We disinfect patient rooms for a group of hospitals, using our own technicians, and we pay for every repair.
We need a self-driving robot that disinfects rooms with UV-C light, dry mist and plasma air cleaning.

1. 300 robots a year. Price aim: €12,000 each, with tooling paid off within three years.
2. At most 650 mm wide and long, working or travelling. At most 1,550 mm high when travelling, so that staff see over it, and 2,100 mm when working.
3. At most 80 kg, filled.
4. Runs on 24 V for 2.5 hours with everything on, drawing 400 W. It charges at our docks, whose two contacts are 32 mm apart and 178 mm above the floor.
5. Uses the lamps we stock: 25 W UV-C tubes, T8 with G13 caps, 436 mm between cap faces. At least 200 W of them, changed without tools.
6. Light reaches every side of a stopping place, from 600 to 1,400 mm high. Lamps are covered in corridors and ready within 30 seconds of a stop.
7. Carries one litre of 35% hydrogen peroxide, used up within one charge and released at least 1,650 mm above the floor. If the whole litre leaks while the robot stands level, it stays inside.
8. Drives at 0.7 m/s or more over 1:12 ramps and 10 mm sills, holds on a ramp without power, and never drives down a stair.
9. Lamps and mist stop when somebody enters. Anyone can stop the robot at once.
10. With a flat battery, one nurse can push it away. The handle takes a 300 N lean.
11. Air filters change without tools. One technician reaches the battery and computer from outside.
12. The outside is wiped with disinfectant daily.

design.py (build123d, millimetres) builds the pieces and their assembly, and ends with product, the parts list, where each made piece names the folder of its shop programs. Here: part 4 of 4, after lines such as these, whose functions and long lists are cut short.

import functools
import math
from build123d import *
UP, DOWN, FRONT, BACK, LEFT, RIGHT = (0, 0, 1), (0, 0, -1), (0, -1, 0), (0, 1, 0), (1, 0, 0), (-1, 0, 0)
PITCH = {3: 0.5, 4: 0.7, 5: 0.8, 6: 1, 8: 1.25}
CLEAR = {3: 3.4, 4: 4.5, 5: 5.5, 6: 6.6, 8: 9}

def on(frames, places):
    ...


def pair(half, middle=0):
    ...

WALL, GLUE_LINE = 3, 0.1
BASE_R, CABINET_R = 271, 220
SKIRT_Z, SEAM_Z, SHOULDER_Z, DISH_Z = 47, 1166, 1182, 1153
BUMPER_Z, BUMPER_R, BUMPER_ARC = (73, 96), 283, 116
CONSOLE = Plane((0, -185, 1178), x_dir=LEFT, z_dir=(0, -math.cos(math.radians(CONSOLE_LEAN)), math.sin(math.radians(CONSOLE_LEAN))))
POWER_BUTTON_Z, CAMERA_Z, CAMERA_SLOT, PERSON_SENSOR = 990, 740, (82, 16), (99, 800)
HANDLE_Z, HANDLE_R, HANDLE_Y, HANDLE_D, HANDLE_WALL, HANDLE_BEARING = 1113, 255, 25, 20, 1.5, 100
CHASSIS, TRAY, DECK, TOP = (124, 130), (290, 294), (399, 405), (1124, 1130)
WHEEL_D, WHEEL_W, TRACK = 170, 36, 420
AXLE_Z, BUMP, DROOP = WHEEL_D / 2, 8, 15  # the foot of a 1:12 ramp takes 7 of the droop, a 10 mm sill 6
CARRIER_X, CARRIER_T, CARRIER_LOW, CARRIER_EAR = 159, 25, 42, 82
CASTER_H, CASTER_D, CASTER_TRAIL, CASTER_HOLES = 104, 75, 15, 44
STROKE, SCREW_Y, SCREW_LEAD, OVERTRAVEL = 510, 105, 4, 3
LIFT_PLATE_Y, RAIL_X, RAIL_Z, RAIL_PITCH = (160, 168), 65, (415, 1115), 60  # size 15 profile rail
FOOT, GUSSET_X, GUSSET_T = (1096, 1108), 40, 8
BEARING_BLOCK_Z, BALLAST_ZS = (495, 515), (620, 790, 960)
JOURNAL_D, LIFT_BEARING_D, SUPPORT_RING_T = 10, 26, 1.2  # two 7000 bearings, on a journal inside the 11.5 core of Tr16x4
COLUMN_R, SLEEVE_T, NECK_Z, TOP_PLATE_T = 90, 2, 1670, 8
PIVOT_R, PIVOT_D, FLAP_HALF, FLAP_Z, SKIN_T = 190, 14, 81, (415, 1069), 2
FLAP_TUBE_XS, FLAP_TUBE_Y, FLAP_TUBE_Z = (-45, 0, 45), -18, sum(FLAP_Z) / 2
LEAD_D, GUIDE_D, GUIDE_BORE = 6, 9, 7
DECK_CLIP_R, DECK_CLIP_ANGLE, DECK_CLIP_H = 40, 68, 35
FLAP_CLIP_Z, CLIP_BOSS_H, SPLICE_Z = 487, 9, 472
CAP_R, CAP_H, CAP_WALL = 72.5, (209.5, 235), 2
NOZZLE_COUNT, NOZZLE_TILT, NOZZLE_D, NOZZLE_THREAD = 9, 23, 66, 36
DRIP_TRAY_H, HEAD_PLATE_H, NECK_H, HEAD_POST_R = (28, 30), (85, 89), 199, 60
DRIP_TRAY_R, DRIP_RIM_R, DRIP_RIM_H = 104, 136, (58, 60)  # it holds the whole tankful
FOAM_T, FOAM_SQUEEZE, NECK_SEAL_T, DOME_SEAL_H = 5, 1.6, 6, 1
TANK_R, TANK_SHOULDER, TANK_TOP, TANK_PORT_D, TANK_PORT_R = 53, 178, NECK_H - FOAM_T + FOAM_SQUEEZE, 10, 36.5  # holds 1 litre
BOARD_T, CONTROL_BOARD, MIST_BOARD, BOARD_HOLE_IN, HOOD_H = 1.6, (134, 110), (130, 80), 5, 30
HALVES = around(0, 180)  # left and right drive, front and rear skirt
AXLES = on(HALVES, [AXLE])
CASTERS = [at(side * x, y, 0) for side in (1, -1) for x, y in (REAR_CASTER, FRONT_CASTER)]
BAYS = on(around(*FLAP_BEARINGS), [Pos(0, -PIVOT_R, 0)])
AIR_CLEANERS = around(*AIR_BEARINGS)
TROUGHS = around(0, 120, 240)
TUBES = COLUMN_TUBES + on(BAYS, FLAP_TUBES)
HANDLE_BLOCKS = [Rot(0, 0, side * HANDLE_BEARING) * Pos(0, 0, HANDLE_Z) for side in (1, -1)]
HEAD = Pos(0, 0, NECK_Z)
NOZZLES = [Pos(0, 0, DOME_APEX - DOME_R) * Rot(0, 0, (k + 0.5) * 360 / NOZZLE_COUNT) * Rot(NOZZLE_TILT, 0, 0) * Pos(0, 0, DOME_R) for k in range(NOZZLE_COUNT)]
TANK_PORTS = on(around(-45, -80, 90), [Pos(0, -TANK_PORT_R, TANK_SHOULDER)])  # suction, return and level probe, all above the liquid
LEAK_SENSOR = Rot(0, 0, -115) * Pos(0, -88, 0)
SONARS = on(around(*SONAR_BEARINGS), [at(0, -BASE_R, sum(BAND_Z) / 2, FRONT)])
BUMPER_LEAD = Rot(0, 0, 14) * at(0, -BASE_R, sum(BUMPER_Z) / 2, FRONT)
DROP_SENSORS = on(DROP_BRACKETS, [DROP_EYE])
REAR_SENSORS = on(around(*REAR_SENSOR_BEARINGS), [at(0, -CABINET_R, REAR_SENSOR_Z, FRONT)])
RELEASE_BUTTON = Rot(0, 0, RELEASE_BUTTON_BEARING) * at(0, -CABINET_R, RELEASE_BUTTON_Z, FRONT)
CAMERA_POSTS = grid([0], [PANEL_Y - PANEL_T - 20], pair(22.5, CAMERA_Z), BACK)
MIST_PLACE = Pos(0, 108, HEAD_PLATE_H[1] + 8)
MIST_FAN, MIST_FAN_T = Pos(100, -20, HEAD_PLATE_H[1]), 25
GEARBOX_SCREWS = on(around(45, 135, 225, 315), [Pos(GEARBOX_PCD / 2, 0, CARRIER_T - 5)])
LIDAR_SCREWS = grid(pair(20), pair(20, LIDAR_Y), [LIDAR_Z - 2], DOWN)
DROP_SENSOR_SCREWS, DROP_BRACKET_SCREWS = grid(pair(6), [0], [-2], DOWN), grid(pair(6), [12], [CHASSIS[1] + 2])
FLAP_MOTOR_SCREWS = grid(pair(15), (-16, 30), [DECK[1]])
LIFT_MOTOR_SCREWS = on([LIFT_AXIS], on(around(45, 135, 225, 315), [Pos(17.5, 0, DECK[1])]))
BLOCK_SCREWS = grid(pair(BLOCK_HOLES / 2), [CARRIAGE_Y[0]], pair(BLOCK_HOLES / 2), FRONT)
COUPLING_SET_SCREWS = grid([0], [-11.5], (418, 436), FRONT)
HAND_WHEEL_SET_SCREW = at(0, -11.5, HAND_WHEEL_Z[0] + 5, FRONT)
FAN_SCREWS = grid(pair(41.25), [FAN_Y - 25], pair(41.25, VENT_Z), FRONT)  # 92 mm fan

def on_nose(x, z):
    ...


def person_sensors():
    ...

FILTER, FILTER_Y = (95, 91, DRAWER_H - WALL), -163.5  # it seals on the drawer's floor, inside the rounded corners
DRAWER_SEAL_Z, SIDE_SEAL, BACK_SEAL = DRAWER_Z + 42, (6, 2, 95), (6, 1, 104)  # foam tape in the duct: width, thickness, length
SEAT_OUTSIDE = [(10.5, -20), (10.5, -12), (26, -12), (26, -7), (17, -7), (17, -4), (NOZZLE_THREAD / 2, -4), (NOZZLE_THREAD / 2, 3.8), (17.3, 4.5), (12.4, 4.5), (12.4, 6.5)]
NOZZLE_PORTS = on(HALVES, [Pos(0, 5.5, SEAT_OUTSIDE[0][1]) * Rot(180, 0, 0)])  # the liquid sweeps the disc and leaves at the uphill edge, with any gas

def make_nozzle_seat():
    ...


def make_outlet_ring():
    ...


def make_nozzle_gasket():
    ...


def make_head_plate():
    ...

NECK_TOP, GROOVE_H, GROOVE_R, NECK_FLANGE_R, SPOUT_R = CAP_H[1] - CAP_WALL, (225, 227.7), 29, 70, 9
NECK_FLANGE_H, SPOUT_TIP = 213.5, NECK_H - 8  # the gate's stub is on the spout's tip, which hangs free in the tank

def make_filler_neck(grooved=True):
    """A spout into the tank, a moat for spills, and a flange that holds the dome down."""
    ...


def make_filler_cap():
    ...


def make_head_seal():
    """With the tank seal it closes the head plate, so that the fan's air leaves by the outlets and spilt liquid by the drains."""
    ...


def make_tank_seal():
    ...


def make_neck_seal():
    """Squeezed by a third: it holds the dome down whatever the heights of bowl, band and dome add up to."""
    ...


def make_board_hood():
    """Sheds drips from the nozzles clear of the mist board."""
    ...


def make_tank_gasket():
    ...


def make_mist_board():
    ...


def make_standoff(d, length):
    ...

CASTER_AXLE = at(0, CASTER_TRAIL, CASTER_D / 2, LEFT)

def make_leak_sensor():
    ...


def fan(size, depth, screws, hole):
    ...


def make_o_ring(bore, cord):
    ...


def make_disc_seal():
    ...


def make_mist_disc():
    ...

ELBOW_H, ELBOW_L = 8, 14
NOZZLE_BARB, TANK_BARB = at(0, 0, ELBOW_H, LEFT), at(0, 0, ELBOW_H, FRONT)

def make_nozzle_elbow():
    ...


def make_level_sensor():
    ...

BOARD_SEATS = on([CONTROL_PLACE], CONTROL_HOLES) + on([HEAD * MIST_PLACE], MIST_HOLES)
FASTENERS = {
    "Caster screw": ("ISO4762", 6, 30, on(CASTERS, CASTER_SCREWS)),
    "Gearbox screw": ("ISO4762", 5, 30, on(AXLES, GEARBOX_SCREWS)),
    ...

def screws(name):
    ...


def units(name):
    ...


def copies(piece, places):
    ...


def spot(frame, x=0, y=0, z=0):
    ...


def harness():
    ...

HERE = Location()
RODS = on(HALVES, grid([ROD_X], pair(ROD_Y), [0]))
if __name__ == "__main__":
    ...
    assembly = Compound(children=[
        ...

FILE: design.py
        HEAD * make_head_plate(),  # Head plate-1
        HEAD * Pos(0, 0, HEAD_PLATE_H[1]) * make_head_seal(),  # Head seal-1
        HEAD * Pos(0, 0, HEAD_PLATE_H[1]) * make_tank_seal(),  # Tank seal-1
        HEAD * MIST_PLACE * make_mist_board(),  # Mist board-1
        *copies(make_standoff(3, HOOD_H), on(BOARD_SEATS[4:], [Pos(0, 0, BOARD_T)])),  # Hood standoff
        HEAD * MIST_PLACE * Pos(0, 0, BOARD_T + HOOD_H) * make_board_hood(),  # Board hood-1
        *units("Pump"),  # Pump
        HEAD * TANK_PORTS[2] * make_level_sensor(),  # Level sensor-1
        HEAD * LEAK_SENSOR * make_leak_sensor(),  # Leak sensor-1
        HEAD * MIST_FAN * fan(60, MIST_FAN_T, 50, CLEAR[4]),  # Mist fan-1
        *copies(make_nozzle_seat(), on([HEAD], NOZZLES)),  # Nozzle seat
        *copies(make_disc_seal(), on([HEAD], NOZZLES)),  # Disc seal
        *copies(make_mist_disc(), on([HEAD], NOZZLES)),  # Mist disc
        *copies(make_outlet_ring(), on([HEAD], NOZZLES)),  # Outlet ring
        *copies(make_nozzle_gasket(), on(on([HEAD], NOZZLES), [Pos(0, 0, SEAT_OUTSIDE[3][1] - FOAM_SQUEEZE / 2)])),  # Nozzle gasket
        *copies(make_nozzle_elbow(), on(on([HEAD], NOZZLES), NOZZLE_PORTS)),  # Nozzle elbow
        HEAD * Pos(0, 0, TANK_TOP - FOAM_SQUEEZE / 2) * make_tank_gasket(),  # Tank gasket-1
        HEAD * Pos(0, 0, NECK_FLANGE_H + 1 - NECK_SEAL_T) * make_neck_seal(),  # Neck seal-1
        HEAD * make_filler_neck(),  # Filler neck-1
        HEAD * Pos(0, 0, sum(GROOVE_H) / 2) * make_o_ring(2 * GROOVE_R, 2),  # Cap O-ring-1
        HEAD * make_filler_cap(),  # Filler cap-1
        *screws("Caster screw"),  # Caster screw
        *screws("Gearbox screw"),  # Gearbox screw
        *screws("Wheel screw"),  # Wheel screw
        *screws("Hub screw"),  # Hub screw
        *screws("Rod top screw"),  # Rod top screw
        *screws("Rod foot screw"),  # Rod foot screw
        *screws("Strap screw"),  # Strap screw
        *screws("Guard screw"),  # Guard screw
        *screws("Base unit screw"),  # Base unit screw
        *screws("Skirt bracket screw"),  # Skirt bracket screw
        *screws("Apron bracket screw"),  # Apron bracket screw
        *screws("Band screw"),  # Band screw
        *screws("Apron screw"),  # Apron screw
        *screws("Lidar screw"),  # Lidar screw
        *screws("Drop sensor screw"),  # Drop sensor screw
        *screws("Drop bracket screw"),  # Drop bracket screw
        *screws("Pillar foot screw"),  # Pillar foot screw
        *screws("Pillar stud"),  # Pillar stud
        *screws("Pillar top screw"),  # Pillar top screw
        *screws("Slot screw"),  # Slot screw
        *screws("Tray screw"),  # Tray screw
        *screws("Motor screw"),  # Motor screw
        *screws("Post foot screw"),  # Post foot screw
        *screws("Post top screw"),  # Post top screw
        *screws("Plate foot screw"),  # Plate foot screw
        *screws("Plate top screw"),  # Plate top screw
        *screws("Rail screw"),  # Rail screw
        *screws("Block screw"),  # Block screw
        *screws("Gusset screw"),  # Gusset screw
        *screws("Foot screw"),  # Foot screw
        *screws("Flag screw"),  # Flag screw
        *screws("Nut screw"),  # Nut screw
        *screws("Bearing block screw"),  # Bearing block screw
        *screws("Bearing cover screw"),  # Bearing cover screw
        *screws("Ballast screw"),  # Ballast screw
        *screws("Chain foot screw"),  # Chain foot screw
        *screws("Chain panel screw"),  # Chain panel screw
        *screws("Spine foot screw"),  # Spine foot screw
        *screws("Spine top screw"),  # Spine top screw
        *screws("Sleeve screw"),  # Sleeve screw
        *screws("Column holder screw"),  # Column holder screw
        *screws("Trough screw"),  # Trough screw
        *screws("Flap holder screw"),  # Flap holder screw
        *screws("Reflector screw"),  # Reflector screw
        *screws("End plate screw"),  # End plate screw
        *screws("Pivot screw"),  # Pivot screw
        *screws("Pivot set screw"),  # Pivot set screw
        *screws("Cam set screw"),  # Cam set screw
        *screws("Coupling set screw"),  # Coupling set screw
        *screws("Hand wheel set screw"),  # Hand wheel set screw
        *screws("End switch screw"),  # End switch screw
        *screws("Clip screw"),  # Clip screw
        *screws("Liner foot screw"),  # Liner foot screw
        *screws("Liner top screw"),  # Liner top screw
        *screws("Duct screw"),  # Duct screw
        *screws("Fan plate screw"),  # Fan plate screw
        *screws("Fan screw"),  # Fan screw
        *screws("Panel screw"),  # Panel screw
        *screws("Camera screw"),  # Camera screw
        *screws("Board screw"),  # Board screw
        *screws("Boss screw"),  # Boss screw
        *screws("Rear bracket screw"),  # Rear bracket screw
        *screws("Rear shell screw"),  # Rear shell screw
        *screws("Shoulder screw"),  # Shoulder screw
        *screws("Door screw"),  # Door screw
        *screws("Handle screw"),  # Handle screw
        *screws("Handle block screw"),  # Handle block screw
        *screws("Head unit screw"),  # Head unit screw
        *screws("Mist fan screw"),  # Mist fan screw
        *screws("Neck screw"),  # Neck screw
    ])

    def n(name, *numbers):
        """Copies of a piece by their numbers, or all of a fastener."""
        return [f"{name}-{k}" for k in numbers or range(1, len(FASTENERS[name][3]) + 1)]

    def first(count, *names):
        return [f"{name}-{k + 1}" for name in names for k in range(count)]

    def share(side, count, *names):
        """The copies on side 0 or 1."""
        return [f"{name}-{side * count + k + 1}" for name in names for k in range(count)]

    def every(*names):
        return [copy for name in names for copy in n(name)]

    def xyz(vector):
        return [round(value, 4) for value in Vector(vector)]

    def put(names, way=UP, travel=60):
        return {"put": [names] if isinstance(names, str) else names, "from": xyz(way), "travel": travel}

    def group(name, base, *steps):
        return {"group": name, "steps": [{"put": put(base)["put"]}, *steps]}

    def drive_in(name, side=None, sides=2, reach=10):
        """Steps that drive a fastener's copies in, all of them or those of one side."""
        _, _, length, places = FASTENERS[name]
        ways = {}
        for k, place in enumerate(places):
            if side in (None, k * sides // len(places)):
                ways.setdefault(tuple(xyz(place.z_axis.direction)), []).append(f"{name}-{k + 1}")
        return [put(names, way, length + reach) for way, names in ways.items()]

    def outward(frame):
        return -frame.y_axis.direction

    def made(folder, material, finish, **more):
        return {"folder": folder, "material": material, "finish": finish, **more}

    def bought(name, material, finish, grams, threads=()):
        return {"bought": name, "material": material, "finish": finish, "grams": grams, **({"threads": threads} if threads else {})}

    def thread(d, places, z0, z1, male=False, pitch=None):
        return [{"male": male, "d": d, "pitch": pitch or PITCH[d], "from": xyz((place * Pos(0, 0, z0)).position), "to": xyz((place * Pos(0, 0, z1)).position)} for place in places]

    def standoff(d, length):
        threads = thread(d, [HERE], 0, -2 * d, True) + thread(d, [HERE], length, length - (7 if d == 3 else 10))
        return bought(f"hex spacer, male-female, M{d} x {length}", STAINLESS, "stainless steel", round(make_standoff(d, length).volume * 0.0079, 1), threads)

    S235, SHEET, PLATE, PROFILE, STAINLESS = "mild steel S235", "aluminium 5052-H32", "aluminium 6061-T6", "aluminium 6063-T6", "stainless steel 304"
    WHITE, WHITE_PAINT, GREY, BLACK, DARK = "#f0f0ee plastic", "#f0f0ee paint", "#62676a plastic", "black plastic", "dark grey paint"
    WHEEL_MOTOR = "brushless servo gear motor 24 V 100 W, planetary gearbox 25:1 size 60, power-off brake 0.15 N m, Hall sensors and encoder"  # the brakes give 1.2 m/s2 and hold on 7 degrees
    LIFT_MOTOR = "DC gear motor 24 V 40 W, planetary gearbox 8:1, with encoder and suppression"
    FLAP_MOTOR = "DC worm gear motor 24 V 10 W, 500:1, self-locking, with encoder and suppression"
    CASTER, WHEEL, RAIL = "swivel caster 75 mm, 60 kg", "drive wheel 170 x 36, polyurethane on aluminium", "profile rail guide size 15, HGR15 x 700 with two HGH15CA blocks"
    LEAD_SCREW, TUBE = "lead screw Tr16x4 with machined ends and polymer flange nut", "UV-C germicidal lamp T8 G13 25 W, 253.7 nm, low ozone"
    CHARGER, LIDAR, ATOMISER = "dock contact block, two poles, with 20 A fuse and blocking diode", "lidar, 270 degrees, 10 m, 12 V 4 W", "piezo mesh atomiser 20 mm, 108 kHz 2 W, in its silicone seat"
    SIDES, TANK_PLUGS = list(enumerate(("left", "right"))), first(1, "Tank fitting", "Return fitting", "Level sensor")

    def drive_module(side):
        out, one, two = AXLES[side].z_axis.direction, functools.partial(share, side, 1), functools.partial(share, side, 2)
        outer, inner = two("Wheel bearing outer ring"), two("Wheel bearing inner ring")
        return [group(f"motor {side}", one("Wheel gearmotor", "Wheel gearmotor shaft"), put(one("Wheel key"), AXLES[side].x_axis.direction)),
                group(f"drive {side}", *one("Motor carrier"), put(two("Guide bush")),
                      put([outer[0], inner[0]], -out), put(one("Bearing spacer", "Hub spacer"), -out), put([outer[1], inner[1]], -out),
                      put(one("Wheel hub"), out),  # pressed against a sleeve that backs the inner rings from the open motor side
                      put(f"@motor {side}", -out), *drive_in("Gearbox screw", side), put(one("Hub washer"), out), *drive_in("Hub screw", side),
                      put(one("Wheel rim", "Tyre"), out), *drive_in("Wheel screw", side),
                      put(two("Guide rod"), UP, 100), put(one("Suspension strap"), DOWN, 110), *drive_in("Rod foot screw", side), put(two("Suspension spring"))),
                put(f"@drive {side}", DOWN, 80), *drive_in("Strap screw", side), *drive_in("Rod top screw", side)]

    def air_cleaner(side):
        out, one = outward(AIR_CLEANERS[side]), functools.partial(share, side, 1)
        return [group(f"fan {side}", *one("Fan plate"), put(one("Air fan"), out), put(one("Plasma module"), -out), *drive_in("Fan screw", side)),
                group(f"cleaner {side}", *one("Air duct"), put(one("Drawer back seal"), out, 100), put(share(side, 2, "Drawer side seal"), DOWN),
                      put(f"@fan {side}", out, 100), *drive_in("Fan plate screw", side), put(share(side, 2, "Small grommet"))),
                put(one("Filter seat")), put(f"@cleaner {side}", UP, 100), *drive_in("Duct screw", side)]

    def flap(side):
        out, ends = outward(BAYS[side]), share(side, 2, "Flap end plate")
        return [group(f"flap {side}", *share(side, 1, "Flap skin"), put(share(side, 4, "Flap rib"), out), put(ends[0], DOWN), put(ends[1]), *drive_in("End plate screw", side),
                      put(share(side, 1, "Lower pivot"), DOWN), put(share(side, 1, "Upper pivot")), *drive_in("Pivot screw", side),
                      put(share(side, 1, "Clip boss"), out), put(share(side, 1, "Lead clip"), out), *drive_in("Clip screw", side, 4),
                      put(share(side, 1, "Flap reflector"), out), {"put": share(side, 1, "Lead guide"), "in_place": "threaded"}, *drive_in("Reflector screw", side)),
                put(f"@flap {side}", UP, 760), *drive_in("Pivot set screw", side)]

    def filter_drawer(side):
        out, one = outward(AIR_CLEANERS[side]), functools.partial(share, side, 1)
        return [group(f"drawer {side}", *one("Filter drawer"), put(one("Drawer magnet"), -out), put(one("Filter"))), put(f"@drawer {side}", out, 150)]

    def nozzle(k):
        out, one = NOZZLES[k].z_axis.direction, functools.partial(share, k, 1)
        return [put(one("Nozzle gasket"), -out, 30), put(one("Nozzle seat"), -out, 40), put(one("Disc seal", "Mist disc"), out), put(one("Outlet ring"), out), put(share(k, 2, "Nozzle elbow"), -out, 30)]

    def drop_sensor(k):
        return [group(f"drop {k}", *share(k, 1, "Drop bracket"), put(share(k, 1, "Drop sensor"), DROP_SENSORS[k].z_axis.direction), *drive_in("Drop sensor screw", k, 4)), put(f"@drop {k}")]

    def trough(k):
        out, caps = outward(TROUGHS[k]), share(k, 2, "Trough cap")
        return [group(f"trough {k}", *share(k, 1, "Column reflector"), put(caps[0]), put(caps[1], DOWN), *drive_in("Trough screw", k, 3)), put(f"@trough {k}", out, 80), put(share(k, 2, "Tube holder"), out, 80)]

    product = {
        "name": "UV disinfection mobile robot",
        "yearly": 300,
        "pieces": {
            "Chassis plate": made("chassis_plate", S235, "zinc steel"),
            "Caster riser": made("caster_riser", PLATE, "aluminium"),
            "Motor carrier": made("motor_carrier", PLATE, "aluminium"),
            "Guide rod": made("guide_rod", "stainless steel 303", "stainless steel"),
            "Suspension spring": made("suspension_spring", "spring steel", "blackened steel"),
            "Suspension strap": made("suspension_strap", S235, "zinc steel"),
            "Bearing spacer": made("bearing_spacer", PLATE, "aluminium"),
            "Hub spacer": made("hub_spacer", PLATE, "aluminium"),
            "Wheel hub": made("wheel_hub", "steel C45", "blackened steel"),
            "Wheel guard": made("wheel_guard", SHEET, "aluminium"),
            "Battery pad": made("battery_pad", "foam", "black rubber"),
            "Battery guard": made("battery_guard", SHEET, "aluminium"),
            "Battery stop": made("battery_stop", S235, "zinc steel"),
            "Lidar bracket": made("lidar_bracket", SHEET, "aluminium"),
            "Drop bracket": made("drop_bracket", S235, "zinc steel"),
            "Skirt bracket": made("skirt_bracket", S235, "zinc steel"),
            "Apron bracket": made("apron_bracket", S235, "zinc steel"),
            "Apron": made("apron", "ABS", BLACK),
            "Lower pillar": made("lower_pillar", PLATE, "aluminium"),
            "Upper pillar": made("upper_pillar", PLATE, "aluminium"),
            "Slot liner": made("slot_liner", SHEET, "black paint"),
            "Tray": made("tray", SHEET, "black paint"),
            "Deck": made("deck", PLATE, "aluminium"),
            "Top deck": made("top_deck", PLATE, "aluminium"),
            "Post": made("post", PROFILE, "aluminium"),
            "Board panel": made("board_panel", SHEET, "aluminium"),
            "Control board": made("control_board", "FR4", "green plastic"),
            "Bay liner": made("bay_liner", SHEET, "aluminium"),
            "Air duct": made("air_duct", "galvanised steel DX51D", "zinc steel"),
            "Fan plate": made("fan_plate", "galvanised steel DX51D", "zinc steel"),
            "Filter seat": made("filter_seat", "ABS", BLACK),
            "Filter drawer": made("filter_drawer", "ASA", WHITE),
            "Lift plate": made("lift_plate", PLATE, "aluminium"),
            "Bearing block": made("bearing_block", PLATE, "aluminium"),
            "Bearing cover": made("bearing_cover", S235, "zinc steel"),
            "Carriage plate": made("carriage_plate", PLATE, "aluminium"),
            "Lift flag": made("lift_flag", S235, "zinc steel"),
            "Gusset": made("gusset", PLATE, "aluminium"),
            "Column foot": made("column_foot", PLATE, "aluminium"),
            "Spine": made("spine", PROFILE, "aluminium"),
            "Column reflector": made("column_reflector", "aluminium 1050-H14", "polished aluminium"),
            "Trough cap": made("trough_cap", STAINLESS, "stainless steel"),
            "Column sleeve": made("column_sleeve", SHEET, WHITE_PAINT),
            "Column top plate": made("column_top_plate", PLATE, "aluminium"),
            "Flap skin": made("flap_skin", SHEET, WHITE_PAINT),
            "Flap end plate": made("flap_end_plate", PLATE, WHITE_PAINT),
            "Flap rib": made("flap_rib", PLATE, "aluminium"),
            "Flap reflector": made("flap_reflector", "aluminium 1050-H14", "polished aluminium"),
            "Holder hood": made("holder_hood", SHEET, "polished aluminium"),
            "Lower pivot": made("lower_pivot", "stainless steel 303", "stainless steel"),
            "Upper pivot": made("upper_pivot", "stainless steel 303", "stainless steel"),
            "Flap stop arm": made("flap_stop_arm", S235, "zinc steel"),
            "Front shell": made("front_shell", "ASA", WHITE),
            "Rear shell": made("rear_shell", "ASA", WHITE),
            "Shell boss": made("shell_boss", "ABS", WHITE),
            "Seam strip": made("seam_strip", "ABS", WHITE),
            "Seam hook": made("seam_hook", "ABS", WHITE),
            "Sensor band": made("sensor_band", "acrylic", BLACK),
            "Nose": made("nose", "ASA", GREY),
            "Camera window": made("camera_window", "acrylic", BLACK),
            "Console": made("console", "ASA", WHITE),
            "Shoulder cover": made("shoulder_cover", "ASA", WHITE),
            "Wiper": made("wiper", "silicone", WHITE),
            "Wiper ring": made("wiper_ring", SHEET, WHITE_PAINT),
            "Service door": made("service_door", SHEET, WHITE_PAINT),
            "Door ledge": made("door_ledge", "ABS", WHITE),
            "Handle bar": made("handle_bar", STAINLESS, "stainless steel"),
            "Handle end": made("handle_end", STAINLESS, "stainless steel"),
            "Handle key": made("handle_key", STAINLESS, "stainless steel"),
            "Handle block": made("handle_block", PLATE, "aluminium"),
            "Head bowl": made("head_bowl", "ASA", WHITE),
            "Light band": made("light_band", "acrylic", "#ff3c64 plastic"),
            "Head dome": made("head_dome", "ASA", WHITE),
            "Drip tray": made("drip_tray", "PP", WHITE),
            "Tank": made("tank", "HDPE", WHITE),
            "Head plate": made("head_plate", SHEET, "aluminium"),
            "Head seal": made("head_seal", "foam", WHITE),
            "Tank seal": made("tank_seal", "foam", WHITE),
            "Neck seal": made("neck_seal", "foam", WHITE),
            "Nozzle gasket": made("nozzle_gasket", "foam", WHITE),
            "Board hood": made("board_hood", SHEET, "aluminium"),
            "Mist board": made("mist_board", "FR4", "green plastic"),
            "Nozzle seat": made("nozzle_seat", "PTFE", WHITE, threads=thread(NOZZLE_THREAD, [HERE], -4, 4.5, True, 1)),
            "Outlet ring": made("outlet_ring", "PP", "#f0dca8 plastic", threads=thread(NOZZLE_THREAD, [HERE], -0.1, 4.5, False, 1)),
            "Tank gasket": made("tank_gasket", "foam", WHITE),
            "Filler neck": made("filler_neck", "PP", WHITE),
            "Filler cap": made("filler_cap", "PP", WHITE),
            "Caster plate": bought(CASTER, S235, "zinc steel", 130),
            "Caster fork": bought(CASTER, S235, "zinc steel", 130),
            "Caster wheel": bought(CASTER, "PA6", "grey plastic", 90),
            "Guide bush": bought("flanged polymer plain bearing 12 x 14 x 35", "PA6", "dark grey plastic", 2),
            "Flap bush": bought("flanged polymer plain bearing 14 x 16 x 7", "PA6", "dark grey plastic", 1),
            "Lift bush": bought("flanged polymer plain bearing 10 x 12 x 7", "PA6", "dark grey plastic", 0.5),
            **{f"{size} grommet": bought(f"snap-in cable grommet for a {d} mm hole", "PA6", BLACK, 1) for size, d in (("Small", 12), ("Medium", 20), ("Large", 26))},

            "Head grommet": bought("sealing grommet for a 12 mm hole and a 6 mm cable", "rubber FKM", "black rubber", 1),
            "Dome seal": bought("closed-cell foam tape 5 x 1.5, self-adhesive", "foam", WHITE, 1),
            "Cap O-ring": {"bought": "ORING 58x2", "material": "rubber FKM"},
            "Wheel bearing outer ring": {"bought": "BEARING 6805"},
            "Wheel bearing inner ring": {"bought": "BEARING 6805"},
            "Wheel gearmotor": bought(WHEEL_MOTOR, "steel C45", DARK, 1900, thread(5, GEARBOX_SCREWS, 5 - CARRIER_T, -5 - CARRIER_T)),
            "Wheel gearmotor shaft": bought(WHEEL_MOTOR, "steel C45", "steel", 60, thread(5, [HERE], 35, 20)),
            "Wheel key": bought("parallel key DIN 6885 A 5 x 5 x 25", "steel C45", "steel", 5),
            "Hub washer": bought("shaft end washer 5.3 x 22 x 2", S235, "zinc steel", 6),
            "Wheel rim": bought(WHEEL, "aluminium A356", "aluminium", 480),
            "Tyre": bought(WHEEL, "TPU", "black rubber", 310),
            "Battery": bought("lithium iron phosphate battery 24 V 50 Ah, with BMS protection, thermistor and remote switch input", "ABS", "#2a4f8f plastic", 10500),
            "Wheel driver": bought("brushless servo driver 24 V 15 A, CAN, with brake output", PLATE, DARK, 300),
            "Fuse block": bought("distribution block 24 V with 50 A main fuse, soft start and ten electronic breakers, two rails", "PBT-GF30", BLACK, 140),
            "Contactor": bought("DC contactor 24 V 50 A with mirror contact", "PBT-GF30", BLACK, 180),
            "Brake release": bought("brake release unit 24 V 0.5 A, with its own NiMH backup cell, charger and fuse", "ABS", "grey plastic", 130),
            "Speaker": bought("speaker with amplifier 12 V 5 W", "ABS", BLACK, 120),
            "Charge block": bought(CHARGER, "PBT-GF30", BLACK, 140),
            "Charge contact": bought(CHARGER, "brass C260", "brass", 5),
            "Lidar": bought(LIDAR, PLATE, DARK, 100, thread(3, LIDAR_SCREWS, -2, -8)),
            "Lidar window": bought(LIDAR, "PC", BLACK, 30),
            "Drop sensor": bought("infrared time-of-flight drop sensor 5 V, 1 m", "ABS", BLACK, 8, thread(3, DROP_SENSOR_SCREWS, -2, -8)),
            "Computer": bought("fanless industrial computer 12 V 30 W, with CAN, RS-485 and digital inputs", PLATE, DARK, 1100),
            "Router": bought("wireless router 12 V 4 W", "ABS", "grey plastic", 130),
            "Converter": bought("DC-DC converter 24 V to 12 V 72 W", PLATE, "aluminium", 230),
            "Safety relay": bought("configurable safety relay 24 V, with inputs for stop button, edges, mat and person sensors and three monitored outputs", "PA6", "yellow plastic", 160),
            "Gas sensor": bought("sensor block for peroxide, humidity, temperature and PM2.5, 12 V 1 W", "ABS", "grey plastic", 110),
            "Slot nut": bought("T-slot nut M4, slot 6", S235, "zinc steel", 3, thread(4, [HERE], -3.6, -8.3)),
            "Board standoff": standoff(3, 8),
            "Camera standoff": standoff(3, 20),
            "Hood standoff": standoff(3, HOOD_H),
            "Shoulder standoff": standoff(4, DISH_Z - WALL - TOP[1]),
            "Clip standoff": standoff(4, DECK_CLIP_H),
            "Door standoff": standoff(4, CABINET_R - SKIN_T - LIFT_PLATE_Y[1]),
            "Bowl standoff": standoff(4, DRIP_RIM_H[0] - WALL),
            "Tank standoff": standoff(4, HEAD_PLATE_H[0] - DRIP_RIM_H[1]),
            "Neck standoff": standoff(4, NECK_H - HEAD_PLATE_H[1]),
            "Depth camera": bought("stereo depth camera, USB 5 V 3 W", PLATE, "aluminium", 75, thread(3, CAMERA_POSTS, 0, -7.5)),
            "Air fan": bought("fan 92 x 25, 24 V 4 W", "PBT-GF30", BLACK, 100),
            "Plasma module": bought("bipolar plasma cassette with carbon and photocatalyst, 24 V 6 W", "PC V0", "grey plastic", 280, thread(4, FAN_SCREWS, -26, -38)),
            "Filter": bought("pleated PM2.5 filter cartridge {} x {} x {}".format(*FILTER), "PP", WHITE, 60),
            "Drawer magnet": {"bought": "MAGNET 10x3"},
            **{f"Drawer {name} seal": bought("soft foam tape {} x {} x {}, self-adhesive".format(*size), "foam", "black rubber", 0.1) for name, size in (("side", SIDE_SEAL), ("back", BACK_SEAL))},
            "Rail": bought(RAIL, "stainless steel 420", "steel", 1010),
            "Rail block": bought(RAIL, "stainless steel 420", "steel", 180, thread(4, BLOCK_SCREWS, -10, -15)),
            "Ballast": bought("electronic lamp ballast 24 V 85 W, three channels for 25 W tubes", PLATE, "aluminium", 380),
            "Lift gearmotor": bought(LIFT_MOTOR, "steel C45", DARK, 560, thread(4, LIFT_MOTOR_SCREWS, -6, -14)),
            "Lift gearmotor shaft": bought(LIFT_MOTOR, "steel C45", "steel", 18),
            "Coupling": bought("flexible shaft coupling 25 x 30, bores 8", PLATE, "aluminium", 34, thread(4, COUPLING_SET_SCREWS, 1, -8)),
            "Lift bearing outer ring": bought("angular contact ball bearing 7000, 10 x 26 x 8", "bearing steel 100Cr6", "steel", 13),
            "Lift bearing inner ring": bought("angular contact ball bearing 7000, 10 x 26 x 8", "bearing steel 100Cr6", "steel", 6),
            "Lock nut": {"bought": "ISO4035 M10x1 with thread lock"},
            "Support ring": bought("support washer DIN 988 S 10 x 16 x 1.2", "spring steel", "blackened steel", 1),
            "Hand wheel": bought("fluted hand wheel 50, bore 8", PLATE, "aluminium", 95, thread(4, [HAND_WHEEL_SET_SCREW], 1, -8)),
            "Lead screw": bought(LEAD_SCREW, "steel C45", "steel", 830, thread(JOURNAL_D, [HERE], BEARING_BLOCK_Z[1] - 28, BEARING_BLOCK_Z[1] - 15, True, 1)),
            "Lead nut": bought(LEAD_SCREW, "acetal (POM)", "#d8c060 plastic", 24),
            "Lower buffer": bought("rubber buffer 20 x 28 with M4 stud", "rubber EPDM", "black rubber", 12, thread(4, [HERE], 0, -6, True)),
            "Upper buffer": bought("rubber buffer 16 x 13 with M4 stud", "rubber EPDM", "black rubber", 5, thread(4, [HERE], 0, -6, True)),
            "Lift end sensor": bought("inductive proximity sensor M8x1, range 2 mm, 24 V", STAINLESS, "stainless steel", 12, thread(8, [HERE], 0, -40, True, 1)),
            "Jam nut": {"bought": "ISO4035 M8x1"},
            "Flap end sensor": bought("flat inductive proximity sensor 24 V", "PBT-GF30", "orange plastic", 4),
            "Chain foot bracket": bought("moving end bracket of round drag chain 22", "PA6-GF30", BLACK, 9),
            "Chain panel bracket": bought("fixed end bracket of round drag chain 22", "PA6-GF30", BLACK, 18),
            "Chain nut": {"bought": "ISO10511 M4"},
            "UV lamp": bought(TUBE, "glass", "#6ff5f0 plastic", 58),
            "Tube cap": bought(TUBE, "aluminium 1050-H14", "aluminium", 4),
            "Tube holder": bought("G13 twist-lock holder, UV resistant", "PBT-GF30 V0", WHITE, 10),
            "Flap gearmotor": bought(FLAP_MOTOR, "zinc", "zinc steel", 350, thread(4, FLAP_MOTOR_SCREWS, -6, -14)),
            "Flap gearmotor shaft": bought(FLAP_MOTOR, "steel C45", "steel", 13),
            "Lead guide": {**bought(f"soft PTFE tube {GUIDE_D} x {GUIDE_BORE}, 651 long", "PTFE", WHITE, 36), "flexible": True},
            "Lead clip": bought("rubber-lined P-clip DIN 3016 for a 6 mm cable, band 9, M4", STAINLESS, "stainless steel", 2),
            "Clip boss": bought(f"bonding standoff, female M4 x {CLIP_BOSS_H}, base 14", STAINLESS, "stainless steel", 4, thread(4, [HERE], CLIP_BOSS_H, 1)),
            "Stop pin": bought("slotted spring pin ISO 8752 5 x 16", "spring steel", "blackened steel", 1.5),
            "Ultrasonic sensor": bought("ultrasonic range sensor 16 mm, 12 V", "ABS", BLACK, 8),
            "Bumper": bought("safety edge 23 x 12 x 560, self-adhesive", "rubber EPDM", "black rubber", 130),
            "Pinch mat": bought("ring-shaped safety mat 186 x 226 x 2.5, self-adhesive", "rubber EPDM", WHITE, 35),
            "Power button": bought("push button 22 mm with green ring light, 24 V", STAINLESS, "#7fd6b0 plastic", 30, thread(22, [HERE], 0, -28, True, 1)),
            "Release button": bought("push button 22 mm, momentary, 24 V", STAINLESS, "stainless steel", 30, thread(22, [HERE], 0, -28, True, 1)),
            **{f"{name} button seal": bought("sealing washer 22 x 27 x 1", "rubber EPDM", "black rubber", 0.3) for name in ("Power", "Release")},
            **{f"{name} button nut": bought("panel nut M22x1", "brass C360", "steel", 4, thread(22, [HERE], 0, 3, False, 1)) for name in ("Power", "Release")},
            "Person sensor": bought("passive infrared person sensor 10 mm, 100 degrees, 24 V, normally closed", "ABS", BLACK, 2),
            "Stop button": bought("emergency stop button 22 mm, mushroom 40, turn to release", "PA6", "#b01824 plastic", 25, thread(22, [HERE], 0, -18, True, 1)),
            "Stop contact block": bought("contact block with ring nut, two normally closed contacts, 24 V 3 A", "PA6", BLACK, 30, thread(22, [HERE], -WALL, -20, False, 1)),
            "LED strip": bought("red LED strip 24 V 6 W, self-adhesive", "PET", WHITE, 35),
            "Tank grommet": bought("top-hat tank grommet for a 10 mm hole", "rubber FKM", "black rubber", 1),
            "Tank fitting": bought("dip tube with barbed elbow for 6 mm hose", "PP", WHITE, 4),
            "Return fitting": bought("barbed elbow with restrictor 0.8 for 6 mm hose", "PP", WHITE, 2),  # its back pressure keeps the discs wet
            "Nozzle elbow": bought("swivel hose elbow M5 for 6 mm hose, with FKM sealing ring", "PP", WHITE, 1, thread(5, [HERE], 0, -6, True)),
            "Pump": bought("peristaltic pump 24 V 4 W, 20 ml a minute", "PP", "blue plastic", 110),
            "Level sensor": bought("capacitive level probe 6 x 140, sheathed, 5 V, analogue output", "PP", "orange plastic", 10),
            "Leak sensor": bought("optical leak sensor M8x1, 24 V", "stainless steel 316", "stainless steel", 15, thread(8, [HERE], HEAD_PLATE_H[1] + 6, HEAD_PLATE_H[1] - 23, True, 1)),
            "Mist fan": bought("coated fan 60 x 25, 24 V 4 W, 130 Pa", "PBT-GF30", BLACK, 80),
            "Disc seal": bought(ATOMISER, "silicone", "grey plastic", 1),
            "Mist disc": bought(ATOMISER, "stainless steel 316", "stainless steel", 1),
            **{name: {"bought": f"TAPPING {d}x{length}" if standard == "TAPPING" else f"{standard} M{d}x{length} with nylon locking patch"} for name, (standard, d, length, _) in FASTENERS.items()},
            "Neck screw": {"bought": "ISO7380 M4x12 A4 with nylon locking patch and FKM sealing ring", "material": "stainless steel 316", "finish": "stainless steel"},  # spilt peroxide stands round their heads
        },
        "bodies": {
            "frame": ["Chassis plate-1"],
            **{f"{hand} carrier": share(side, 1, "Motor carrier", "Bearing spacer", "Wheel gearmotor") + share(side, 2, "Guide bush", "Wheel bearing outer ring") + share(side, 4, "Gearbox screw") for side, hand in SIDES},
            **{f"{hand} wheel": share(side, 1, "Wheel hub", "Hub spacer", "Wheel gearmotor shaft", "Wheel key", "Hub washer", "Hub screw", "Wheel rim", "Tyre")
               + share(side, 2, "Wheel bearing inner ring") + share(side, 4, "Wheel screw") for side, hand in SIDES},
            **{f"caster fork {k}": n("Caster fork", k) for k in (1, 2, 3, 4)},
            **{f"caster wheel {k}": n("Caster wheel", k) for k in (1, 2, 3, 4)},
            "lift screw": first(1, "Lead screw", "Lift gearmotor shaft", "Coupling", "Lock nut", "Hand wheel", "Hand wheel set screw") + first(2, "Lift bearing inner ring", "Support ring", "Coupling set screw"),
            "column": first(1, "Column foot", "Carriage plate", "Lead nut", "Chain foot bracket", "Spine", "Column sleeve", "Column top plate", "Head bowl", "Light band", "LED strip", "Head dome",
                            "Drip tray", "Tank", "Tank fitting", "Return fitting", "Head plate", "Head seal", "Mist board", "Pump", "Level sensor", "Mist fan",
                            "Tank gasket", "Neck seal", "Filler neck", "Cap O-ring", "Filler cap", "Lift flag", "Dome seal", "Tank seal", "Head grommet", "Board hood", "Leak sensor")
            + ["Jam nut-3"] + first(2, "Gusset", "Upper buffer") + first(3, "Tank grommet", "Column reflector", "UV lamp", "Bowl standoff", "Tank standoff", "Neck standoff")
            + first(4, "Rail block", "Hood standoff") + first(6, "Tube cap", "Tube holder", "Trough cap") + share(1, 4, "Board standoff", "Board screw")
            + first(NOZZLE_COUNT, "Nozzle seat", "Disc seal", "Mist disc", "Outlet ring", "Nozzle gasket") + first(2 * NOZZLE_COUNT, "Nozzle elbow") + every("Flag screw", "Trough screw")
            + every("Block screw", "Gusset screw", "Foot screw", "Nut screw", "Chain foot screw", "Spine foot screw", "Spine top screw", "Sleeve screw", "Column holder screw", "Head unit screw", "Mist fan screw", "Neck screw"),
            **{f"{hand} flap": share(side, 1, "Flap skin", "Flap reflector", "Lower pivot", "Upper pivot", "Flap gearmotor shaft", "Flap stop arm", "Pivot set screw", "Cam set screw")
               + share(side, 1, "Lead guide", "Lead clip", "Clip boss", "Clip screw") + share(side, 2, "Flap end plate", "Holder hood") + share(side, 4, "Flap rib", "Reflector screw", "End plate screw", "Pivot screw") + share(side, 6, "Flap holder screw")
               + share(side + 1, 3, "UV lamp") + share(side + 1, 6, "Tube cap", "Tube holder") for side, hand in SIDES},
        },
        "joins": [
            *[[copy, f"Motor carrier-{side + 1}", "press"] for side, _ in SIDES for copy in share(side, 2, "Guide bush", "Wheel bearing outer ring")],
            *[[copy, f"Wheel hub-{side + 1}", "press"] for side, _ in SIDES for copy in share(side, 2, "Wheel bearing inner ring")],
            *[[copy, "Deck-1", "press"] for copy in first(2, "Flap bush")],
            *[[copy, plate, "snap"] for name, plates in (("Small", ("Air duct-1", "Air duct-2")), ("Medium", ("Chassis plate-1", "Top deck-1", "Top deck-1")), ("Large", ["Deck-1"]))
              for side, plate in enumerate(plates) for copy in share(side, 2, f"{name} grommet")],
            ["Head grommet-1", "Head plate-1", "snap"],
            *[[copy, "Top deck-1", "press"] for copy in share(1, 2, "Flap bush") + ["Lift bush-1"] + first(4, "Stop pin")],
            *[[copy, f"Flap skin-{side + 1}", "glue"] for side, _ in SIDES for copy in share(side, 4, "Flap rib")],
            *[[f"Clip boss-{k}", f"Flap skin-{k}", "glue"] for k in (1, 2)],  # two-part epoxy
            *[[cap, holder, "snap"] for cap, holder in zip(first(18, "Tube cap"), first(18, "Tube holder"))],  # the pins slide in and lock by a quarter turn
            *[[copy, shell, "glue"] for side, shell in enumerate(("Front shell-1", "Rear shell-1"))
              for copy in share(side, 2, "Ultrasonic sensor") + share(side, 1, "Bumper")],
            *[[copy, "Rear shell-1", "glue"] for copy in first(4, "Door ledge") + first(8, "Seam hook") + n("Person sensor", 3, 4, 5)],
            *[[copy, "Front shell-1", "glue"] for copy in first(4, "Shell boss") + first(2, "Seam strip")],
            *[[copy, "Nose-1", "glue"] for copy in ["Front shell-1", "Console-1", "Camera window-1"] + first(2, "Person sensor")],
            *[[copy, "Deck-1", "glue"] for copy in first(2, "Filter seat")],
            *[[copy, f"Air duct-{side + 1}", "glue"] for side, _ in SIDES for copy in share(side, 2, "Drawer side seal") + share(side, 1, "Drawer back seal")],
            *[[f"{a}-{k}", f"{b}-{k}", how] for k in (1, 2) for a, b, how in (("Drawer magnet", "Filter drawer", "glue"), ("Drawer magnet", "Air duct", "magnet"), ("Filter", "Filter drawer", "rests"))],
            *[[copy, "Handle bar-1", "weld"] for copy in first(2, "Handle end")],  # TIG, ground flush
            *[[copy, "Charge block-1", "press"] for copy in first(2, "Charge contact")],  # they come fixed in the bought block
            ["Battery pad-1", "Battery guard-1", "glue"], ["Head seal-1", "Head plate-1", "glue"], ["Light band-1", "Head bowl-1", "glue"], ["LED strip-1", "Light band-1", "glue"],
            ["Tank seal-1", "Head plate-1", "glue"], ["Dome seal-1", "Light band-1", "glue"], ["Pinch mat-1", "Wiper ring-1", "glue"],
            *[[copy, "Tank-1", "snap"] for copy in first(3, "Tank grommet")],
            *[[copy, grommet, "press"] for copy, grommet in zip(TANK_PLUGS, first(3, "Tank grommet"))],
            ["Filler cap-1", "Cap O-ring-1", "press"],  # pushed on and pulled off by hand against the ring's friction
        ],
        "joints": [
            *[{"name": f"{hand} suspension", "type": "slide", "on": "frame", "moves": f"{hand} carrier", "at": xyz((RODS[2 * side] * Pos(0, 0, CARRIER_EAR)).position), "axis": UP,
               "range": [-DROOP, BUMP]} for side, hand in SIDES],  # a wheel follows dips and sills
            *[{"name": f"{hand} wheel", "type": "hinge", "on": f"{hand} carrier", "moves": f"{hand} wheel", "at": [pair(TRACK / 2)[side], 0, AXLE_Z], "axis": LEFT} for side, hand in SIDES],
            *[{"name": f"caster swivel {k}", "type": "hinge", "on": "frame", "moves": f"caster fork {k}", "at": xyz((place * Pos(0, 0, 90)).position), "axis": UP} for k, place in enumerate(CASTERS, 1)],
            *[{"name": f"caster wheel {k}", "type": "hinge", "on": f"caster fork {k}", "moves": f"caster wheel {k}", "at": xyz((place * CASTER_AXLE).position), "axis": LEFT} for k, place in enumerate(CASTERS, 1)],
            {"name": "lift", "type": "slide", "on": "frame", "moves": "column", "at": [0, 0, FOOT[0]], "axis": UP, "range": [-STROKE, 0]},  # between the end sensors; the buffers lie just beyond
            {"name": "lift screw", "type": "hinge", "on": "frame", "moves": "lift screw", "at": [0, SCREW_Y, BEARING_BLOCK_Z[1]], "axis": UP},
            *[{"name": f"{hand} flap", "type": "hinge", "on": "frame", "moves": f"{hand} flap", "at": xyz((BAYS[side] * Pos(0, 0, FLAP_TUBE_Z)).position), "axis": (UP, DOWN)[side], "range": [0, 180]} for side, hand in SIDES],
        ],
        "stops": [
            *[{"joint": f"{hand} suspension", "at": end, "between": [f"Motor carrier-{side + 1}", stop]} for side, hand in SIDES
              for end, stop in ((-DROOP, f"Suspension strap-{side + 1}"), (BUMP, "Chassis plate-1"))],
            *[{"joint": f"{hand} flap", "at": end, "between": [f"Flap stop arm-{side + 1}", pin]} for side, hand in SIDES for end, pin in zip(((0, 180), (180, 0))[side], share(side, 2, "Stop pin"))],
        ],
        "couples": [{"follows": "lift screw", "drive": "lift", "ratio": -360 / SCREW_LEAD, "between": ["Lead screw-1", "Lead nut-1"], "unit": True}],
        "springs": [{"copy": f"Suspension spring-{k + 1}", "from": ["frame", xyz((rod * Pos(0, 0, CHASSIS[0])).position)],
                     "to": [f"{SIDES[k // 2][1]} carrier", xyz((rod * Pos(0, 0, CARRIER_EAR + 1)).position)]} for k, rod in enumerate(RODS)],
        "rolls": {"along": FRONT, "wheels": [[f"{hand} wheel", f"Tyre-{side + 1}"] for side, hand in SIDES] + [[f"caster wheel {k}", f"Caster wheel-{k}"] for k in (1, 2, 3, 4)]},
        "drives": [
            *[{"joint": f"{hand} wheel", "by": share(side, 1, "Wheel gearmotor", "Wheel gearmotor shaft"), "rated": 7, "peak": 18, "speed": 540, "brake": True} for side, hand in SIDES],
            {"joint": "lift", "by": ["Lift gearmotor-1", "Lift gearmotor shaft-1"], "rated": 250, "peak": 500, "speed": 25},
            *[{"joint": f"{hand} flap", "by": share(side, 1, "Flap gearmotor", "Flap gearmotor shaft"), "rated": 2, "peak": 4, "speed": 30} for side, hand in SIDES],
        ],
        "tools": [{"on": "Tank-1", "at": [0, 0, NECK_Z + DRIP_TRAY_H[1] + WALL], "payload_kg": 1.15}],  # one litre of 35% peroxide
        # Supply rails; each branch has its own breaker in Fuse block, which a power cycle resets
        #   24 V battery, 50 Ah, 50 A fuse, 6 mm2: Battery to Fuse block. The power button works the battery's own switch; Charge block feeds its charging port, 15 A.
        #   24 V standing, 5 A: Fuse block to Converter (4 A, 0.5 mm2), Safety relay (2 A, 0.25 mm2) and Brake release (1 A, 0.25 mm2).
        #   12 V, 6 A: Converter to Computer, which feeds Router, Lidar, Depth camera, Speaker, Gas sensor, ultrasonic and drop sensors.
        #   24 V switched, 42 A peak, soft start: Fuse block through Contactors 1 and 2 in series and back to the block's second rail, then to wheel drivers (15 A, 1.5 mm2 each),
        #   Control board (6 A, 0.75 mm2), Mist board (3 A, 0.75 mm2) and, through Contactor 3, the ballasts (12 A, 1.5 mm2).
        # Stop circuit: both channels of Stop button, both bumpers and Pinch mat go to Safety relay, which drops Contactors 1 and 2, and resets only if their mirror contacts have closed.
        #   Drives, tubes and mist stop and the brakes close; Computer stays on, and reads the relay's state.
        # Person sensors: five closed loops to Safety relay that see all round. A person or a broken lead drops Contactor 3, and Computer ends the mist.
        # Brake release: while Release button is held it feeds both brakes through the drivers' brake terminals, from its own cell if the battery is flat.
        # Wheel motors (12 A peak), brakes, Hall sensors and encoders: one Wheel driver each, by a hybrid cable of 1.5 mm2; CAN from Computer.
        # Lift motor (3 A peak), flap motors (1 A) and their encoders: three bridges of Control board, a six-core cable each.
        # Lift and flap end sensors: inputs of Control board. Air fans, plasma modules and an enable for each Ballast: its switched outputs. RS-485 from Computer.
        # Tubes: one Ballast for each three, two fluoropolymer cores to each holder, through the drag chain or the hollow upper pivots.
        #   Each flap's twelve cores are one torsion cable, rated 360 degrees a metre each way. Only its two Lead clips hold it: no tie goes between them, and the splice lies below the lower one.
        # Mist discs, Pump, Mist fan, Level sensor, Leak sensor and LED strip: Mist board, fed with 24 V and RS-485 through the drag chain and the spine.
        #   Pump and discs stop when the tank is empty or the tray is wet; LED strip and Speaker tell when the tank is full.
        "cables": harness(),
        "order": [  # cables and hoses are laid before the covers go on, and have no steps
            {"put": ["Chassis plate-1"]}, put(first(2, "Medium grommet")),
            *drive_module(0), *drive_module(1),
            put(first(4, "Lower pillar")), *drive_in("Pillar foot screw"),
            put(first(6, "Apron bracket"), DOWN), *drive_in("Apron bracket screw"),
            put(first(4, "Caster riser"), DOWN), *[put(share(k, 1, "Caster plate", "Caster fork", "Caster wheel"), DOWN) for k in range(4)], *drive_in("Caster screw", reach=CASTER_H),
            put(first(8, "Skirt bracket")), *drive_in("Skirt bracket screw"), *[step for k in range(4) for step in drop_sensor(k)], *drive_in("Drop bracket screw"),
            group("lidar", ["Lidar-1", "Lidar window-1"], put(first(2, "Lidar bracket"), DOWN), *drive_in("Lidar screw")), put("@lidar"),
            put(first(2, "Wheel guard")), put("Battery-1"), group("guard", "Battery guard-1", put("Battery pad-1", DOWN, 160)), put("@guard", UP, 160), put(first(2, "Battery stop")), *drive_in("Guard screw"),
            put(first(2, "Wheel driver") + first(1, "Fuse block", "Brake release") + first(3, "Contactor")), put(["Charge block-1"] + first(2, "Charge contact")), *drive_in("Base unit screw"),
            *drive_in("Pillar stud"),
            group("tray", "Tray-1", put("Slot liner-1", DOWN), *drive_in("Slot screw")), put("@tray"), put(first(4, "Upper pillar")),
            put(first(1, "Computer", "Router", "Converter", "Safety relay", "Gas sensor", "Speaker")), *drive_in("Tray screw"),
            group("screw", "Bearing block-1", *[put(share(k, 1, "Lift bearing outer ring", "Lift bearing inner ring")) for k in (0, 1)], put("Bearing cover-1"), *drive_in("Bearing cover screw"),
                  put("Support ring-1"), put(["Lead screw-1", "Lead nut-1"], UP, 110), *[put(copy, DOWN, 90) for copy in ("Support ring-2", "Lock nut-1", "Hand wheel-1")], *drive_in("Hand wheel set screw")),
            group("carriage", "Carriage plate-1", put(first(2, "Gusset"), FRONT), *drive_in("Gusset screw"), put("Column foot-1"), *drive_in("Foot screw"), put(first(2, "Upper buffer")),
                  put("Spine-1"), *drive_in("Spine foot screw"), put("Chain foot bracket-1", DOWN), *drive_in("Chain foot screw"), put("Lift flag-1", BACK), *drive_in("Flag screw")),
            group("lift", "Lift plate-1", put(first(2, "Rail"), FRONT), *drive_in("Rail screw"), put(first(4, "Rail block"), UP, 200),
                  put("@screw", FRONT), *drive_in("Bearing block screw"), put("@carriage", UP, 220), *drive_in("Block screw"), *drive_in("Nut screw"),
                  put(first(2, "Lift end sensor"), BACK), put(first(2, "Jam nut"), BACK), put(first(3, "Ballast") + first(2, "Door standoff"), BACK), *drive_in("Ballast screw")),
            group("panel", "Board panel-1", put(first(4, "Board standoff"), FRONT), put("Control board-1", FRONT), *drive_in("Board screw", 0),
                  group("camera", "Depth camera-1", put(first(2, "Camera standoff"), BACK)), put("@camera", FRONT), *drive_in("Camera screw"),
                  put("Chain panel bracket-1", BACK), *drive_in("Chain panel screw"), put(first(2, "Chain nut"), FRONT)),
            group("top deck", "Top deck-1", put(share(1, 2, "Flap bush") + n("Medium grommet", 3, 4, 5, 6) + ["Lift bush-1"] + first(4, "Stop pin")),
                  put(first(2, "Handle block"), DOWN), *drive_in("Handle block screw"), put(n("Skirt bracket", 9, 10, 11)), *drive_in("Rear bracket screw")),
            group("cabinet", "Deck-1", put(first(2, "Flap bush", "Large grommet", "Lower buffer")),
                  *[put(share(side, 1, "Flap gearmotor", "Flap gearmotor shaft"), DOWN) for side, _ in SIDES], put(["Lift gearmotor-1", "Lift gearmotor shaft-1"], DOWN), *drive_in("Motor screw"),
                  put("Coupling-1"), put("@lift"), *drive_in("Plate foot screw"), *drive_in("Coupling set screw"), put(first(4, "Post")), *drive_in("Post foot screw")),
            put("@cabinet", UP, 130), *drive_in("Pillar top screw"),
            *air_cleaner(0), *air_cleaner(1),
            *[{"put": share(side, 1, "Bay liner"), "path": [[0, 0, 40], xyz(160 * outward(BAYS[side]))]} for side, _ in SIDES], *drive_in("Liner foot screw"), *flap(0), *flap(1),
            put(n("Slot nut", 1, 3), UP, 450), put(n("Slot nut", 2, 4), UP, 130), put("@panel", FRONT, 120), *drive_in("Panel screw"),
            put("@top deck", UP, 600), *drive_in("Post top screw"), *drive_in("Plate top screw"), *drive_in("Liner top screw"),
            put(first(2, "Flap stop arm")), *drive_in("Cam set screw"),
            *trough(0), *trough(1), *trough(2), *drive_in("Column holder screw"),
            put("Column sleeve-1", UP, 600), *drive_in("Sleeve screw"), put("Column top plate-1"), *drive_in("Spine top screw"),
            put("Apron-1", FRONT, 280), put("Apron-2", BACK, 280), *drive_in("Apron screw"),
            group("nose", "Nose-1", put("Camera window-1", FRONT), *[put(copy, on_nose(0, POWER_BUTTON_Z).z_axis.direction) for copy in ("Power button seal-1", "Power button-1")],
                  put("Power button nut-1", -on_nose(0, POWER_BUTTON_Z).z_axis.direction),
                  *[put(f"Person sensor-{k}", place.z_axis.direction) for k, place in enumerate(person_sensors(), 1)]),
            group("console", "Console-1", put("Stop button-1", CONSOLE.z_dir), put("Stop contact block-1", -CONSOLE.z_dir)),
            group("front shell", "Front shell-1", put(first(4, "Shell boss")), put("Seam strip-1", RIGHT), put("Seam strip-2", LEFT), put("@nose", FRONT, 80), put("@console", CONSOLE.z_dir, 80)),
            put("@front shell", FRONT, 300), *drive_in("Boss screw"), put(first(4, "Flap end sensor", "Shoulder standoff")), *drive_in("End switch screw"),
            put(first(2, "Clip standoff")), put(share(1, 2, "Lead clip")), *drive_in("Clip screw", 1),  # tightened with the flaps half open and their leads untwisted
            put("Shoulder cover-1", UP, 560), put("Wiper-1", UP, 560), put("Wiper ring-1", UP, 560), *drive_in("Shoulder screw"), put("Pinch mat-1", UP, 560),
            group("rear shell", "Rear shell-1", put(first(4, "Door ledge") + first(8, "Seam hook"), FRONT), *[put(f"Person sensor-{k}", place.z_axis.direction) for k, place in enumerate(REAR_SENSORS, 3)],
                  *[put(copy, RELEASE_BUTTON.z_axis.direction) for copy in ("Release button seal-1", "Release button-1")], put("Release button nut-1", -RELEASE_BUTTON.z_axis.direction)),
            put("@rear shell", BACK, 300), *drive_in("Rear shell screw"),  # all its screws are outside: it comes off for battery and computer with the column down
            put("Sensor band-1", FRONT, 280), put("Sensor band-2", BACK, 280), *drive_in("Band screw"),
            *[put(f"Ultrasonic sensor-{k}", place.z_axis.direction) for k, place in enumerate(on(HALVES, SONARS), 1)],
            *[put(f"Bumper-{k}", place.z_axis.direction, 160) for k, place in enumerate(on(HALVES, [BUMPER_LEAD]), 1)],
            *[put(names, outward(BAYS[side])) for side, _ in SIDES for names in (share(side + 1, 6, "Tube holder"), share(side, 2, "Holder hood"))], *drive_in("Flap holder screw"),
            put("Service door-1", BACK), *drive_in("Door screw"),
            *[put(f"Handle key-{k}", outward(place)) for k, place in enumerate(HANDLE_BLOCKS, 1)],
            group("handle", "Handle bar-1", put(first(2, "Handle end"), FRONT)), put("@handle", BACK, 260), *drive_in("Handle screw"),
            *filter_drawer(0), *filter_drawer(1),
            put("Head bowl-1"), put(first(3, "Bowl standoff"), UP, 140), put("Drip tray-1", UP, 120), put(first(3, "Tank standoff"), UP, 120),
            group("tank", "Tank-1", put(first(3, "Tank grommet")), put(TANK_PLUGS, UP, 160)), put("@tank", UP, 120),
            group("head plate", "Head plate-1", put(share(1, 4, "Board standoff") + first(1, "Head grommet", "Head seal", "Tank seal")), put("Leak sensor-1", UP, 70), put("Jam nut-3"),
                  put("Mist board-1"), put(first(4, "Hood standoff")), put("Board hood-1"), *drive_in("Board screw", 1),
                  put(first(1, "Pump", "Mist fan")), *drive_in("Head unit screw"), *drive_in("Mist fan screw")),
            put("@head plate", UP, 170), put(first(3, "Neck standoff"), UP, 130), put("Tank gasket-1"),
            put("Light band-1", UP, 90), put("LED strip-1", UP, 90), put("Dome seal-1"),
            group("dome", "Head dome-1", *[step for k in range(NOZZLE_COUNT) for step in nozzle(k)]), put("@dome"),
            put("Neck seal-1"), put("Filler neck-1"), *drive_in("Neck screw"), put("Cap O-ring-1"), put("Filler cap-1"),
            *[{"put": share(k, 1, "UV lamp") + share(k, 2, "Tube cap"), "turn": {"at": xyz(place.position), "axis": UP, "angle": 90},
               "path": [xyz(36 * outward(place)), xyz(40 * outward(place) + Vector(0, 0, 25))]} for k, place in enumerate(TUBES)],
        ],
        "show": [
            {"move": {"lift": -STROKE, "left flap": 180, "right flap": 180}, "seconds": 2},
            {"move": {"roll": 400}, "seconds": 1.5},
            {"move": {"lift": 0, "left flap": 0, "right flap": 0}, "seconds": 2},
            {"light": True, "seconds": 0.5},
            {"move": {"roll": 700}, "seconds": 1.5},
        ],
        # The flow goes on by hose through Pump and the nine nozzle seats in a row, and back by Return fitting; only its first leg is listed
        # Air goes from the base through Filter, Plasma module and Air fan to the rear outlets, and up the spine through Mist fan to the mist outlets; it is not listed
        "spec": {"grams": 70000, "size": [None, 2 * BUMPER_R, NECK_Z + CAP_H[1]], "volts": 24, "watts": 400, "run_hours": 2.5,
                 "flows": [{"of": "hydrogen peroxide", "in": [0, 0, NECK_Z + NECK_H], "out": xyz(spot(HEAD * TANK_PORTS[0] * TANK_BARB, z=ELBOW_L - 1)), "bore": 2}],
                 "loads": [{"on": "Handle bar-1", "newtons": 300, "way": DOWN, "at": [0, HANDLE_Y + HANDLE_R, HANDLE_Z]}]},
    }
